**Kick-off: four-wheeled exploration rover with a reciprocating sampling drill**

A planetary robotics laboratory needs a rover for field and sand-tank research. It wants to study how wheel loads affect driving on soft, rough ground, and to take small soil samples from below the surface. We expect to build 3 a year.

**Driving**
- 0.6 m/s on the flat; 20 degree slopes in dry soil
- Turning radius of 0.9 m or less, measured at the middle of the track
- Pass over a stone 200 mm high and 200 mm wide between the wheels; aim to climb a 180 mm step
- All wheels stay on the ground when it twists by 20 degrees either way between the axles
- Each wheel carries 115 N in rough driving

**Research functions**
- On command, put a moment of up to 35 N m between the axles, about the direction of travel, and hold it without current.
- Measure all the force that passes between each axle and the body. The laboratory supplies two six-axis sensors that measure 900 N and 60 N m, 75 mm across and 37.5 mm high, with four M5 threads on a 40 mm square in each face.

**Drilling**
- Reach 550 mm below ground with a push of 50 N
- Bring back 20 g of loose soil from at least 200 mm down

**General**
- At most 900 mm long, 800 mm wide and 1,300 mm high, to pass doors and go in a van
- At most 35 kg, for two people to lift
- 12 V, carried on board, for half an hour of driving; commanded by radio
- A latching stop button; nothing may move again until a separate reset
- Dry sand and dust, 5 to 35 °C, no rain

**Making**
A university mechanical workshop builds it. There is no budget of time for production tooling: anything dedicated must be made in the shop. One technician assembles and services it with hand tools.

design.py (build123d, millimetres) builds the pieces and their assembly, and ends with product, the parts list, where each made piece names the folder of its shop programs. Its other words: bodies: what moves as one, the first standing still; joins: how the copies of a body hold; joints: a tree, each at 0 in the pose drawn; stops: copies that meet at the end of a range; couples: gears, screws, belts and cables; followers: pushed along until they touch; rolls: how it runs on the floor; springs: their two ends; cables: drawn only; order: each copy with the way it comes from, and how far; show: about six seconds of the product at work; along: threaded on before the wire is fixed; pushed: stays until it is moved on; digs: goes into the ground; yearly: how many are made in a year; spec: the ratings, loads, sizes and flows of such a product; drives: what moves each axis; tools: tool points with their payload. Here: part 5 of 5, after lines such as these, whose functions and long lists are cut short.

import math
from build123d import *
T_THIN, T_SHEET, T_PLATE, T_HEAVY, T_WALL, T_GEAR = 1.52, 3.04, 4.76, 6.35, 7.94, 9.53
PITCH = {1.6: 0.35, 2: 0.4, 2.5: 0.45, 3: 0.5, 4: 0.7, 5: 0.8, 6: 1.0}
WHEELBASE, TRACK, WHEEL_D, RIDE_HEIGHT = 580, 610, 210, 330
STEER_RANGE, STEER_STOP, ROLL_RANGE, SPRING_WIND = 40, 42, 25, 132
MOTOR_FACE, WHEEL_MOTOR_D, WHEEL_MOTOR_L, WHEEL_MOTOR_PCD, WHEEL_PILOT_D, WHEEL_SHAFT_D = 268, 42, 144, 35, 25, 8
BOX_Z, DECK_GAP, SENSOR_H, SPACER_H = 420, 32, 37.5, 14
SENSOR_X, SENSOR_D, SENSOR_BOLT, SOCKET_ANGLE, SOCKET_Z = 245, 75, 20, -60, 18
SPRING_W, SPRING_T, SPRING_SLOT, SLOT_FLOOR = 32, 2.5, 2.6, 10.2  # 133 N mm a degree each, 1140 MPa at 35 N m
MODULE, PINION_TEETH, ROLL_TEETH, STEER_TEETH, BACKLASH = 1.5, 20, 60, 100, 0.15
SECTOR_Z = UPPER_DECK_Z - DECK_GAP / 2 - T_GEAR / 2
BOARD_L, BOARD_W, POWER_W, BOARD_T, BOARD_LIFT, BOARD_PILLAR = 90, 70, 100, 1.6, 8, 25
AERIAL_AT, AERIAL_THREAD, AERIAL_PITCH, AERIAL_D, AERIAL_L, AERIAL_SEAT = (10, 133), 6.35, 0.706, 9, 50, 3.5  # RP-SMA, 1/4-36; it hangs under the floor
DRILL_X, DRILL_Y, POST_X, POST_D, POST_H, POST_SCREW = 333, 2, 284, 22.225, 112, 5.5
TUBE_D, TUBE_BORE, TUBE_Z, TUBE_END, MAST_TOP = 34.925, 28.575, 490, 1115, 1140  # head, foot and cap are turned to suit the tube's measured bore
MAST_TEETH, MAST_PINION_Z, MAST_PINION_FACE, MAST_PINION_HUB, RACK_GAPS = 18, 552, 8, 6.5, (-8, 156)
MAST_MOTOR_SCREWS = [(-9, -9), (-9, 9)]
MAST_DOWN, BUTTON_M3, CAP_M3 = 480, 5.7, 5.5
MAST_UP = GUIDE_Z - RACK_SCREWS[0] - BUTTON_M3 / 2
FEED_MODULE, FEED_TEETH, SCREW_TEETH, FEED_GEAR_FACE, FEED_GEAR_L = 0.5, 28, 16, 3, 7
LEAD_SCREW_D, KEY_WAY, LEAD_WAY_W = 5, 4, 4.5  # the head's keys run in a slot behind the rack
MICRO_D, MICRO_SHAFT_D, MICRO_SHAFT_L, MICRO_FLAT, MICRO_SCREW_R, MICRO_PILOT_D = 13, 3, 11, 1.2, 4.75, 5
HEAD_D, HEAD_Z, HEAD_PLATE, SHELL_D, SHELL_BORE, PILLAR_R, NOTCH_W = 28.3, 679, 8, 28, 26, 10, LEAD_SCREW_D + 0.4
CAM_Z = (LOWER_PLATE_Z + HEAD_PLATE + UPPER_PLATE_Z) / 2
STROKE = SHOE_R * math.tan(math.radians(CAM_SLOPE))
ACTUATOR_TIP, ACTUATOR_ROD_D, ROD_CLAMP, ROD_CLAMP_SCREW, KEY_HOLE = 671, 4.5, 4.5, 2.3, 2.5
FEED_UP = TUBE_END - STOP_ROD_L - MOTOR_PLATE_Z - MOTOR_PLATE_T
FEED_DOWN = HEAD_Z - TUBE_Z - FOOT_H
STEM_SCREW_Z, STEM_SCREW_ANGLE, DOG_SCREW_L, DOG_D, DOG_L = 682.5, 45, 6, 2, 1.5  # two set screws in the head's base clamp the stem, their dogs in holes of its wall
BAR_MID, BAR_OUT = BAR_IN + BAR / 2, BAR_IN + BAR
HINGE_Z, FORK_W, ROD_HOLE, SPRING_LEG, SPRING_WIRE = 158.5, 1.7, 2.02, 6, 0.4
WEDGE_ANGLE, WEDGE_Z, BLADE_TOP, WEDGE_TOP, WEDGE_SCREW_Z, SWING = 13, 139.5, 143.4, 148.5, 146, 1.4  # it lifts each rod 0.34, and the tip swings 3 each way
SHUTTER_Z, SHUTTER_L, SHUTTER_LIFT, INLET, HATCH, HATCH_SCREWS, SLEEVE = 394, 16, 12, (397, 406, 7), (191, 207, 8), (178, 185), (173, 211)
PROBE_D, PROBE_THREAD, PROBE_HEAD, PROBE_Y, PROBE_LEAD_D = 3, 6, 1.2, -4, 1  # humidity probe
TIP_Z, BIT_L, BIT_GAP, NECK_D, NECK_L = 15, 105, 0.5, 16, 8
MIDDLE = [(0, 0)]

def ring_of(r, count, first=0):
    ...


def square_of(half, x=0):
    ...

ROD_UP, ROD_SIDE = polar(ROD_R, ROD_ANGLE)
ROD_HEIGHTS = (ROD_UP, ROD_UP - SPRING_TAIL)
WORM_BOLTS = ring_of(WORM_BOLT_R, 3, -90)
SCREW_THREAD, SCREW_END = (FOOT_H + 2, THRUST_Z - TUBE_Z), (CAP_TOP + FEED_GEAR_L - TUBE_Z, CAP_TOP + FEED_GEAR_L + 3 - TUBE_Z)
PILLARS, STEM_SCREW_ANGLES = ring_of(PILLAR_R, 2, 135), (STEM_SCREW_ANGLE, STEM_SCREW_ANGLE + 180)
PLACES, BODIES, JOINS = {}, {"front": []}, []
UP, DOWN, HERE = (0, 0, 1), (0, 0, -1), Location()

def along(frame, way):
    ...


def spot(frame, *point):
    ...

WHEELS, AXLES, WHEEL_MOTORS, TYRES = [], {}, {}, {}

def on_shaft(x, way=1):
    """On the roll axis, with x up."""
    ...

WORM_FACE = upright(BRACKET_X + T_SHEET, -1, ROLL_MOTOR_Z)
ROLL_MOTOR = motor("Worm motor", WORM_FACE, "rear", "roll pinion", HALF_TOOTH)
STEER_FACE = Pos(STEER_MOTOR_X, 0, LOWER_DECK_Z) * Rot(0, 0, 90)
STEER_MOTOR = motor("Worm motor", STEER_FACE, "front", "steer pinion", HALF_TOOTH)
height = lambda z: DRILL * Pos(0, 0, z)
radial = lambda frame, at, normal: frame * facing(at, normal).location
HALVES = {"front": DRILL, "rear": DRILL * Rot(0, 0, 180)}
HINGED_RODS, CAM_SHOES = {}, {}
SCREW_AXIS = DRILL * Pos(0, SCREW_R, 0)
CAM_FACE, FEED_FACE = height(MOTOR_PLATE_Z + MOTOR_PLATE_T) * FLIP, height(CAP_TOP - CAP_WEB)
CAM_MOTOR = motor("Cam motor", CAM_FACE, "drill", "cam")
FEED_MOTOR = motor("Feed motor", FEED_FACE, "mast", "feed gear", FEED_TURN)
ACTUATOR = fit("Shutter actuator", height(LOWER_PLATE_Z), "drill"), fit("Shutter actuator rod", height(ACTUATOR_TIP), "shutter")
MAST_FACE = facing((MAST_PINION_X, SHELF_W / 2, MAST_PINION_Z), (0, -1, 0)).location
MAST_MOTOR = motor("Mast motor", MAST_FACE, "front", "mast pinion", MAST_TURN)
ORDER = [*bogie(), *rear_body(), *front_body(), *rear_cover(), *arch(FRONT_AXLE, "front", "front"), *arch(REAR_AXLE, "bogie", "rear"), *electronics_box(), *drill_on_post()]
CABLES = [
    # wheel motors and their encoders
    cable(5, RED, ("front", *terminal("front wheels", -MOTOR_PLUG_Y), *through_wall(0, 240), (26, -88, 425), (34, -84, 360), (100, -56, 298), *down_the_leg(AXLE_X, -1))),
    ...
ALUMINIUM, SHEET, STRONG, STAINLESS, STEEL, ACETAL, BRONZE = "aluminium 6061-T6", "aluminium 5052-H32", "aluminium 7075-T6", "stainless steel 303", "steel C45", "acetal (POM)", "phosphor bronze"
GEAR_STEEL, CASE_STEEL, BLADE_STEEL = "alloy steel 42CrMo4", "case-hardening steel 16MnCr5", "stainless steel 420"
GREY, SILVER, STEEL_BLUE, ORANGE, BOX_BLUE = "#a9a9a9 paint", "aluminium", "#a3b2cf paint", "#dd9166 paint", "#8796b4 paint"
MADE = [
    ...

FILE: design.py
    ("Pivot flange", STAINLESS, "stainless steel"), ("Pivot shaft", STEEL, "blackened steel"), ("Pivot sleeve", ALUMINIUM, SILVER), ("Pivot housing", STAINLESS, "stainless steel"),
    ("Steering sector", STEEL, "blackened steel"), ("Lower deck", ALUMINIUM, SILVER), ("Upper deck", ALUMINIUM, SILVER), ("Deck post", STAINLESS, "stainless steel"),
    ("Box", SHEET, BOX_BLUE), ("Lid", SHEET, BOX_BLUE), ("Battery strap", SHEET, SILVER), ("Battery tray", SHEET, SILVER), ("Computer shelf", SHEET, SILVER),
    ("Motor board", "FR4", "green plastic"), ("Drill board", "FR4", "green plastic"), ("Power board", "FR4", "green plastic"),
    ("Drill post", STAINLESS, "stainless steel"), ("Drill bracket", STRONG, SILVER), ("Rack guide", ACETAL, "white plastic"), ("Mast pinion", STAINLESS, "stainless steel"), ("Rack", STAINLESS, "stainless steel"),
    ("Guide tube", "acrylic", "clear"), ("Tube foot", ACETAL, "white plastic"), ("Tube cap", ALUMINIUM, SILVER), ("Gear lid", ALUMINIUM, SILVER),
    ("Feed gear", "brass C360", "brass"), ("Screw gear", "brass C360", "brass"),
    ("Head base", ALUMINIUM, "#d98f94 paint"), ("Bearing plate", BRONZE, "bronze"), ("Guide plate", BRONZE, "bronze"), ("Motor plate", BRONZE, "bronze"), ("Head shell", "acrylic", "clear"),
    ("Long pillar", "brass C360", "brass"), ("Cam pillar", "brass C360", "brass"), ("Short pillar", "brass C360", "brass"),
    ("Cam", BLADE_STEEL, "stainless steel"), ("Coupling", STAINLESS, "stainless steel"), ("Follower", STRONG, "#b8454a paint"), ("Cam shoe", BRONZE, "bronze"),
    ("Stem", "stainless steel 304", "stainless steel"), ("Hatch sleeve", STAINLESS, "stainless steel"), ("Guide plug", ACETAL, "white plastic"), ("Floor plug", BRONZE, "bronze"),
    ("Mouth plug", BRONZE, "bronze"), ("Stem boot", "rubber NBR", "black rubber"), ("Chamber wiper", "rubber NBR", "black rubber"), ("Support pin", BRONZE, "bronze"),
    ("Shutter", ACETAL, "black plastic"), ("Push rod", "stainless steel 304", "stainless steel"), ("Member", STAINLESS, "stainless steel"), ("Hinged rod", CASE_STEEL, "nickel"),
    ("Ball pin", BLADE_STEEL, "stainless steel"), ("Wedge", CASE_STEEL, "blackened steel"), ("Track bit", BLADE_STEEL, "stainless steel"), ("Pin bit", BLADE_STEEL, "stainless steel"),
]


def thread(d, spots, start, end, male=False, pitch=None):
    return [{"male": male, "d": d, "pitch": pitch or PITCH[d], "from": [*at, start], "to": [*at, end]} for at in spots]


def unit(name, moving, bought, finish, grams, moving_grams, threads=(), moving_threads=()):
    """A bought unit: its case and its moving part."""
    return {name: {"bought": bought, "finish": finish, "material": "steel", "grams": grams, "threads": list(threads)},
            moving: {"bought": bought, "finish": "steel", "material": "steel", "grams": moving_grams, "threads": list(moving_threads)}}


MICRO_THREADS = thread(1.6, ring_of(MICRO_SCREW_R, 2), 0, -3.5)
BOUGHT = {
    "Tyre": {"bought": "foam-filled turf tyre 210 x 90 for a 4 inch rim", "finish": "black rubber", "material": "rubber", "grams": 950},
    **unit("Wheel motor", "Wheel motor shaft", "geared DC motor 42 mm 12 V 45 W, 84:1, 71 rpm, 4.5 N m, with incremental encoder and spring-applied brake 36 x 30, 0.1 N m, 12 V 5 W", "steel", 770, 25, thread(4, ring_of(WHEEL_MOTOR_PCD / 2, 4, 45), 0, -8)),
    **unit("Worm motor", "Worm motor shaft", "DC motor with self-locking worm gear 12 V 60 W, 15 rpm, 13 N m", "#aaa9b0 paint", 1320, 28, thread(6, WORM_BOLTS, 0, -13)),
    **unit("Mast motor", "Mast motor shaft", "DC motor with self-locking worm gear 12 V 8 W, 21 rpm, 1 N m, with encoder", "steel", 170, 6, thread(3, MAST_MOTOR_SCREWS, 0, -6)),
    **unit("Cam motor", "Cam motor shaft", "geared DC motor 13 mm 12 V 4 W, 100:1, 100 rpm, 0.22 N m, with encoder", "#b7c6cc paint", 42, 1, MICRO_THREADS),
    **unit("Feed motor", "Feed motor shaft", "geared DC motor 13 mm 12 V 4 W, 30:1, 340 rpm, 0.08 N m, with encoder", "steel", 40, 1, MICRO_THREADS),
    **unit("Shutter actuator", "Shutter actuator rod", "micro linear actuator 12 V 0.6 W, 12 mm stroke, 10 N: 6 mm gearmotor with outside screw and long nut", "steel", 6, 1.5, thread(3, MIDDLE, 0, 3.3, True),
           [{"male": False, "d": 2, "pitch": PITCH[2], "from": [0, -ACTUATOR_ROD_D / 2, ROD_CLAMP_SCREW], "to": [0, -1, ROD_CLAMP_SCREW]}]),
    **unit("Thrust seat", "Thrust washer", "thrust ball bearing F3-8M, 3 x 8 x 3.5", "steel", 0.6, 0.3),
    **{name: {"bought": "absolute hollow-shaft encoder 14 bit, push-on sleeve for 20, 5 V", "finish": "black plastic", "material": "acetal (POM)", "grams": grams}
       for name, grams in (("Joint encoder", 35), ("Joint encoder hub", 4))},
    "Force sensor": {"bought": "six-axis force and torque sensor 75 x 37.5, measures 900 N and 60 N m, bears 300 %, USB 5 V", "finish": "black paint", "material": "aluminium", "grams": 300,
                     "threads": thread(5, square_of(SENSOR_BOLT), SENSOR_H, SENSOR_H - 11) + thread(5, square_of(SENSOR_BOLT), 0, 9)},
    "Spiral spring": {"bought": "flat spiral torsion spring 32 x 2.5 with a straight tail, 133 N mm a degree, 35 N m, greased, fitted 132 degrees wound", "finish": "#c08a1e paint", "material": "spring steel", "grams": 740},
    "Torsion spring": {"bought": "torsion spring 0.4 x 2.9, legs 6, fitted 30 degrees wound", "finish": "steel", "material": "spring steel", "grams": 0.05, "flexible": True},
    "Lead screw": {"bought": "lead screw M5 x 0.8 x 641, ends machined", "finish": "stainless steel", "material": "stainless steel", "grams": 78,
                   "threads": thread(LEAD_SCREW_D, MIDDLE, *SCREW_THREAD, True) + thread(3, MIDDLE, *SCREW_END, True)},
    "Battery": {"bought": "LiFePO4 battery 12.8 V 5 Ah 60 A, eight 26650 power cells, with protection circuit, thermistor and XT60 lead", "finish": "black plastic", "material": "ABS", "grams": 780},
    "Battery pad": {"bought": "self-adhesive EPDM foam pad 76 x 28 x 3", "finish": "black rubber", "material": "foam", "grams": 1},
    "USB hub": {"bought": "USB 2.0 hub module, 7 upright ports, 5 V, with its lead", "finish": "black plastic", "material": "FR4", "grams": 35},
    "Reset button": {"bought": "push button 1 NO, 28 V 1 A, M7 bush", "finish": "chrome", "material": "brass", "grams": 4, "threads": thread(7, MIDDLE, -T_THIN, 4, True, 0.75)},
    "Button nut": {"bought": "panel nut M7 x 0.75", "finish": "chrome", "material": "brass", "grams": 0.7, "threads": thread(7, MIDDLE, 0, 1.8, False, 0.75)},
    "Charge socket": {"bought": "insulated panel socket 5.5 x 2.1, 3 A, M8 bush", "finish": "black plastic", "material": "PA6", "grams": 2, "threads": thread(8, MIDDLE, 0, -8, True, 1)},
    "Socket nut": {"bought": "panel nut M8 x 1", "finish": "chrome", "material": "brass", "grams": 0.8, "threads": thread(8, MIDDLE, 0, 1.8, False, 1)},
    "Mast switch": {"bought": "reed switch 1 NO, 30 V 0.5 A, self-adhesive housing 4 x 4 x 20", "finish": "black plastic", "material": "ABS", "grams": 1},
    "Head switch": {"bought": "reed switch 1 NO, 30 V 0.5 A, self-adhesive housing for round cylinders", "finish": "white plastic", "material": "ABS", "grams": 1},
    "Mast socket": {"bought": "keyed 20-way socket 1 A for flex ribbon, with cable clamp and self-adhesive saddle", "finish": "white plastic", "material": "ABS", "grams": 4},
    "Magnet": {"bought": "MAGNET 4x3"}, "Stop rod M4x110": {"bought": "ROD M4x110"}, "Rim screw M4x14": {"bought": "ISO10642 M4x14", "finish": ORANGE},
    "Rack tape": {"bought": "double-sided acrylic foam tape 9 x 0.6", "finish": "clear", "material": "foam", "grams": 2.5},
    "Plain bush": {"bought": "wrapped plain bush ISO 3547 16 x 18 x 8, PTFE lined", "finish": "bronze", "material": "phosphor bronze", "grams": 3.4},
    "Shim ring": {"bought": "shim ring DIN 988 20 x 28, 0.1 to 1 thick as needed", "finish": "steel", "material": "steel", "grams": 1.2},
    "Computer": {"bought": "single-board computer Raspberry Pi 4, 5 V 6 W", "finish": "green plastic", "material": "FR4", "grams": 55},
    "Inclinometer": {"bought": "two-axis inclinometer module 5 V", "finish": "blue plastic", "material": "FR4", "grams": 25},
    "Compass": {"bought": "tilt-compensated compass module 5 V", "finish": "blue plastic", "material": "FR4", "grams": 6},
    "Brace washer": {"bought": "mudguard washer M4 x 20 x 1.25", "finish": "zinc steel", "material": "steel", "grams": 2.9},
    "Dog screw M3x6": {"bought": "set screw with dog point ISO 4028 M3x6", "finish": "stainless steel", "material": "stainless steel", "grams": 0.2,
                       "threads": thread(3, MIDDLE, DOG_L - DOG_SCREW_L, 0, True)},
    "Radio": {"bought": "USB Wi-Fi module 2.4 GHz, 5 V 1.5 W, with U.FL socket and its lead", "finish": "green plastic", "material": "FR4", "grams": 8},
    "Aerial socket": {"bought": "RP-SMA bulkhead socket, 1/4-36 bush, on a 50 ohm lead with U.FL plug", "finish": "brass", "material": "brass", "grams": 5,
                      "threads": thread(AERIAL_THREAD, MIDDLE, -T_THIN, 9.5, True, AERIAL_PITCH)},
    "Aerial nut": {"bought": "panel nut 1/4-36", "finish": "brass", "material": "brass", "grams": 0.4, "threads": thread(AERIAL_THREAD, MIDDLE, 0, 1.8, False, AERIAL_PITCH)},
    "Aerial": {"bought": "stub aerial 2.4 GHz, 50 long, RP-SMA", "finish": "black plastic", "material": "ABS", "grams": 5, "threads": thread(AERIAL_THREAD, MIDDLE, 0, 6, False, AERIAL_PITCH)},
    "Stop button": {"bought": "emergency stop button 22 mm, latching, 1 NC, 24 V 5 A", "finish": "red plastic", "material": "PA6", "grams": 40, "threads": thread(22, MIDDLE, 0, -12, True, 1.5)},
    "Stop button nut": {"bought": "ring nut M22 x 1.5", "finish": "black plastic", "material": "PA6", "grams": 3, "threads": thread(22, MIDDLE, 0, 6, False, 1.5)},

    "Toggle switch": {"bought": "toggle switch 28 V 5 A, M6 bush", "finish": "chrome", "material": "brass", "grams": 5, "threads": thread(6, MIDDLE, -T_THIN, 5, True, 0.75)},
    "Switch nut": {"bought": "panel nut M6 x 0.75", "finish": "chrome", "material": "brass", "grams": 0.4, "threads": thread(6, MIDDLE, 0, 1.8, False, 0.75)},
    "Lamp": {"bought": "LED 5"}, "Insert M3": {"bought": "INSERT M3x4"},
    "Humidity probe": {"bought": "humidity and temperature probe M3 x 16, single-wire, 5 V, with its lead", "finish": "stainless steel", "material": "stainless steel", "grams": 0.5,
                       "threads": thread(PROBE_D, MIDDLE, 0, -PROBE_THREAD, True)},
    "Lead bush": {"bought": "nylon cable bush for a 5.5 hole, 5 long", "finish": "white plastic", "material": "PA6", "grams": 0.05},
    "Grommet": {"bought": "rubber grommet for a 24 hole", "finish": "black rubber", "material": "rubber", "grams": 2},
    "Small grommet": {"bought": "rubber grommet for a 9 hole", "finish": "black rubber", "material": "rubber", "grams": 0.3},
    "Long grommet": {"bought": "rubber grommet for a 10 hole in an 8 wall", "finish": "black rubber", "material": "rubber", "grams": 0.5},
    "Board pillar": {"bought": "hexagon pillar M3 x 25, male and female", "finish": "brass", "material": "brass", "grams": 5, "threads": thread(3, MIDDLE, 0, -6, True) + thread(3, MIDDLE, BOARD_PILLAR, BOARD_PILLAR - 8)},
    "Standoff M3": {"bought": "STANDOFF M3x8"}, "Standoff M2.5": {"bought": "STANDOFF M2.5x8"}, "Clinch nut M3": {"bought": "CLINCH M3"}, "Tie rod M2x110": {"bought": "ROD M2x110"},
    "Key": {"bought": "key steel DIN 6880 6 x 6, cut to 9", "finish": "steel", "material": "steel", "grams": 2.5},
    **{f"Circlip {d}": {"bought": f"circlip DIN 471 {d}", "finish": "blackened steel", "material": "spring steel", "grams": 1.2} for d in (15, 20)},
}
STANDARDS = {"Cap screw": "ISO4762", "Button screw": "ISO7380", "Sunk screw": "ISO10642", "Set screw": "ISO4026", "Tapping screw": "TAPPING", "Dowel": "ISO2338", "Nut": "ISO4032"}
PIECES = {name: {"folder": name.lower().replace(" ", "_"), "material": material, "finish": finish} for name, material, finish in MADE} | BOUGHT
for name in PLACES:
    kind, _, size = name.rpartition(" ")
    if kind in STANDARDS:
        PIECES[name] = {"bought": f"{STANDARDS[kind]} {size}"}
    elif size in ("inner", "outer"):
        PIECES[name] = {"bought": kind.upper()}
PIECES["Head base"]["threads"] = thread(2, PILLARS, HEAD_PLATE, 0)
PIECES["Push rod"]["threads"] = thread(2, MIDDLE, 0, 8, True)


def hinge(name, on, moves, frame, **more):
    """About the z of a frame."""
    return {"name": name, "type": "hinge", "on": on, "moves": moves, "at": spot(frame, 0, 0, 0), "axis": along(frame, UP), **more}


def slide(name, on, moves, z, low, high):
    return {"name": name, "type": "slide", "on": on, "moves": moves, "at": spot(height(z), 0, 0, 0), "axis": UP, "range": [round(low, 2), round(high, 2)]}


ROLL_AXIS = on_shaft(-SENSOR_X)
product = {
    "name": "Rover with reciprocating sampling drill",
    "yearly": 3,
    "pieces": PIECES,
    "bodies": BODIES,
    "joins": JOINS,
    "joints": [
        hinge("steering", "front", "rear", Pos(0, 0, SECTOR_Z), range=[-STEER_RANGE, STEER_RANGE]),
        hinge("steering motor", "front", "steer pinion", STEER_FACE),
        hinge("spring shaft", "rear", "shaft", ROLL_AXIS, range=[-SPRING_WIND - ROLL_RANGE, SPRING_WIND + ROLL_RANGE]),  # the controller keeps it within 132 of the bogie
        hinge("bogie motor", "rear", "roll pinion", WORM_FACE),
        hinge("bogie roll", "rear", "bogie", ROLL_AXIS, range=[-ROLL_RANGE, ROLL_RANGE]),  # it follows the ground, and so stays level on a flat floor
        *[{**hinge(wheel, "front" if wheel.startswith("front") else "bogie", wheel, AXLES[wheel] * Pos(0, 0, TRACK / 2)), "axis": [0, 1, 0]} for wheel in WHEELS],
        slide("mast", "front", "mast", MAST_PINION_Z, -MAST_DOWN, MAST_UP),
        hinge("mast motor", "front", "mast pinion", MAST_FACE),
        slide("drill feed", "mast", "drill", HEAD_Z, -FEED_DOWN, FEED_UP),
        hinge("lead screw", "mast", "lead screw", SCREW_AXIS * Pos(0, 0, TUBE_END)),
        hinge("feed motor", "mast", "feed gear", FEED_FACE),
        hinge("cam", "drill", "cam", height(CAM_Z)),
        *[slide(half + " stroke", "drill", half + " member", CAM_Z, -STROKE - 0.05, STROKE + 0.05) for half in HALVES],
        *[hinge(half + " swing", half + " member", half + " bit", radial(frame, (BAR_MID, 0, HINGE_Z), (0, -1, 0)), range=[-SWING, SWING]) for half, frame in HALVES.items()],
        slide("shutter", "drill", "shutter", SHUTTER_Z, 0, SHUTTER_LIFT),
    ],
    "stops": [
        *[{"joint": "bogie roll", "at": at, "between": ["Dowel 10x28-1", "Bulkhead-1"]} for at in (-ROLL_RANGE, ROLL_RANGE)],
        {"joint": "mast", "at": -MAST_DOWN, "between": [f"Cap screw M3x6-{len(PLACES['Cap screw M3x6'])}", "Rack guide-2"]},
        {"joint": "mast", "at": round(MAST_UP, 2), "between": ["Button screw M3x12-1", "Rack guide-1"]},
        {"joint": "drill feed", "at": -FEED_DOWN, "between": ["Head base-1", "Tube foot-1"]},
        {"joint": "drill feed", "at": round(FEED_UP, 2), "between": ["Motor plate-1", "Stop rod M4x110-1"]},
        {"joint": "shutter", "at": 0, "between": [ACTUATOR[1], "Guide plug-3"]},
        {"joint": "shutter", "at": SHUTTER_LIFT, "between": [ACTUATOR[1], ACTUATOR[0]]},
    ],
    "couples": [
        {"follows": "steering motor", "drive": "steering", "ratio": -STEER_TEETH / PINION_TEETH, "between": ["Pinion-2", "Steering sector-1"]},
        {"follows": "bogie motor", "drive": "spring shaft", "ratio": ROLL_TEETH / PINION_TEETH, "between": ["Pinion-1", "Roll gear-1"]},
        {"follows": "mast motor", "drive": "mast", "ratio": 360 / math.pi / MAST_TEETH, "between": ["Mast pinion-1", "Rack-1"]},
        {"follows": "lead screw", "drive": "drill feed", "ratio": -360 / PITCH[LEAD_SCREW_D], "between": ["Lead screw-1", "Motor plate-1"]},
        {"follows": "feed motor", "drive": "lead screw", "ratio": -SCREW_TEETH / FEED_TEETH, "between": ["Feed gear-1", "Screw gear-1"]},
    ],
    "followers": [
        *[{"joint": half + " stroke", "between": [CAM_SHOES[half][1], "Cam-1"], "pushed": True} for half in HALVES],
        *[{"joint": half + " swing", "between": [HINGED_RODS[half], "Wedge-1"], "toward": -1} for half in HALVES],
    ],
    "springs": [
        *[{"copy": f"Spiral spring-{k + 1}", "from": ["shaft", spot(place, SLOT_FLOOR + 2, 0, 0)], "to": ["bogie", spot(place, ROD_HEIGHTS[1], ROD_SIDE, 0)]} for k, place in enumerate(PLACES["Spiral spring"])],
        *[{"copy": f"Torsion spring-{k + 1}", "from": [half + " member", spot(place, 1, -SPRING_LEG, -0.5)], "to": [half + " bit", spot(place, 1, SPRING_LEG, -0.5)]}
          for k, (half, place) in enumerate(zip(HALVES, PLACES["Torsion spring"]))],
    ],
    "drives": [
        *[{"joint": wheel, "by": WHEEL_MOTORS[wheel], "rated": 4.5, "peak": 9.5, "speed": 426, "brake": True} for wheel in WHEELS],
        {"joint": "steering", "by": STEER_MOTOR, "rated": 60, "peak": 90, "speed": 15, "brake": True},
        {"joint": "spring shaft", "by": ROLL_MOTOR, "rated": 36, "peak": 54, "speed": 30, "brake": True},
        {"joint": "mast", "by": MAST_MOTOR, "rated": 65, "peak": 130, "speed": 20, "brake": True},
        {"joint": "drill feed", "by": FEED_MOTOR, "rated": 50, "peak": 100, "speed": 7.9, "brake": True},
        {"joint": "cam", "by": CAM_MOTOR, "rated": 0.22, "peak": 0.4, "speed": 600},
        {"joint": "shutter", "by": ACTUATOR, "rated": 10, "peak": 15, "speed": 6},
    ],
    "rolls": {"along": [1, 0, 0], "wheels": [[wheel, TYRES[wheel]] for wheel in WHEELS]},
    "digs": ["Track bit-1", "Pin bit-1", "Stem-1", "Stem boot-1", "Hatch sleeve-1"],
    "tools": [{"on": "Track bit-1", "at": [DRILL_X, DRILL_Y, TIP_Z], "payload_kg": 0.02}],
    # Battery, 12.8 V, 60 A, by an XT60 plug; all motors at their peaks, the wheel brakes and the logic take 59 A. It is charged at the panel's socket, through a 3 A fuse.
    # Three drive rails, 12.8 V, each with its own 20 A fuse and 35 A relay: front wheels 19 A; rear wheels 19 A; chassis 16 A, with the drill's 2.9 A behind a 4 A fuse.
    # Logic rail, 12.8 V, 3 A fuse, through the toggle switch: the relays' coils, the 5 V converter, and on each bridge board the low sides' gate drivers and the controller with its encoders.
    #   The high sides' drivers hang on the drive rail itself and rest off, and every gate has a resistor to its source, so that no leg can short when either rail falls.
    #   Resistors at the buffer's inputs hold the high sides off and the low sides on while a controller is in reset.
    #   A four-core cable takes drive rail, logic rail, ground and the run line to each bridge board.
    # 5 V rail, 3 A: the computer (1.2 A), and through it the hub, the radio, the force sensors, the inclinometer and the compass (0.8 A).
    # Link: Wi-Fi, by the radio on the hub, its coaxial lead and the aerial under the box. A controller that hears no command for 0.3 s brakes.
    # Stop: the button opens the run line, which feeds the coils of the three relays and of a fourth that holds them in; it closes again only at the reset button.
    #   On each bridge board the run line enables the buffer between controller and gate drivers. Without it the high sides go off and the low sides on, whatever the controller commands,
    #   so that the shorted wheel motors brake the rover to a creep. Worms and lead screw lock themselves.
    #   The same buffer drives the transistor that feeds the wheel brakes from the drive rail, so that they set at a stop and at a lost link, and hold the rover on a slope.
    #   The open drive rail is then bled below 10 V in 0.3 s; each controller reads it and drops its commands, and the computer reports a rail that stays up.
    # Each bridge board has two H-bridges, each with a shunt by which its controller limits the current, and two encoder sockets. Motor boards, 5 mOhm, 0.22 A a count:
    #   front wheels, rear wheels: one wheel motor (9 A peak) on each bridge by a red twin cable and an XT30 plug, and its encoder and brake by a black one;
    #   chassis: steering and bogie motors (8 A peak) and the three absolute encoders.
    # Drill boards, 150 mOhm on the first bridge and 470 on the second, 7 and 2.3 mA a count:
    #   feeds: mast motor (1.6 A) and feed motor (0.6 A), their encoders and both home switches;
    #   head: cam motor (0.6 A), its encoder, shutter actuator (0.1 A, cut off by its current at either stop) and humidity probe.
    # USB: the drill's two controllers and the hub at the computer; the rover's three controllers, the radio and the force sensors' shielded leads at the hub.
    "cables": CABLES,
    "order": ORDER,
    "show": [
        {"move": {"drill feed": 200, "roll": 200}, "seconds": 1},
        {"move": {"steering": 30, "spring shaft": 90}, "seconds": 1},
        {"move": {"steering": -30, "spring shaft": -90}, "seconds": 1.5},
        {"move": {"steering": 0, "spring shaft": 0, "drill feed": 0}, "seconds": 1},
        {"move": {"mast": -400, "drill feed": -150, "cam": 1440}, "seconds": 2.5, "steady": True},
        {"move": {"shutter": SHUTTER_LIFT}, "seconds": 0.4},
        {"move": {"shutter": 0}, "seconds": 0.4},
        {"move": {"mast": 0, "drill feed": 0}, "seconds": 1.5},
    ],
    "spec": {"grams": 31500, "volts": 12,
             "loads": [{"on": TYRES[WHEELS[0]], "newtons": 115, "way": UP}, {"joint": "spring shaft", "newton_metres": 35}, {"on": "Stem-1", "newtons": 50, "way": UP}]},
}
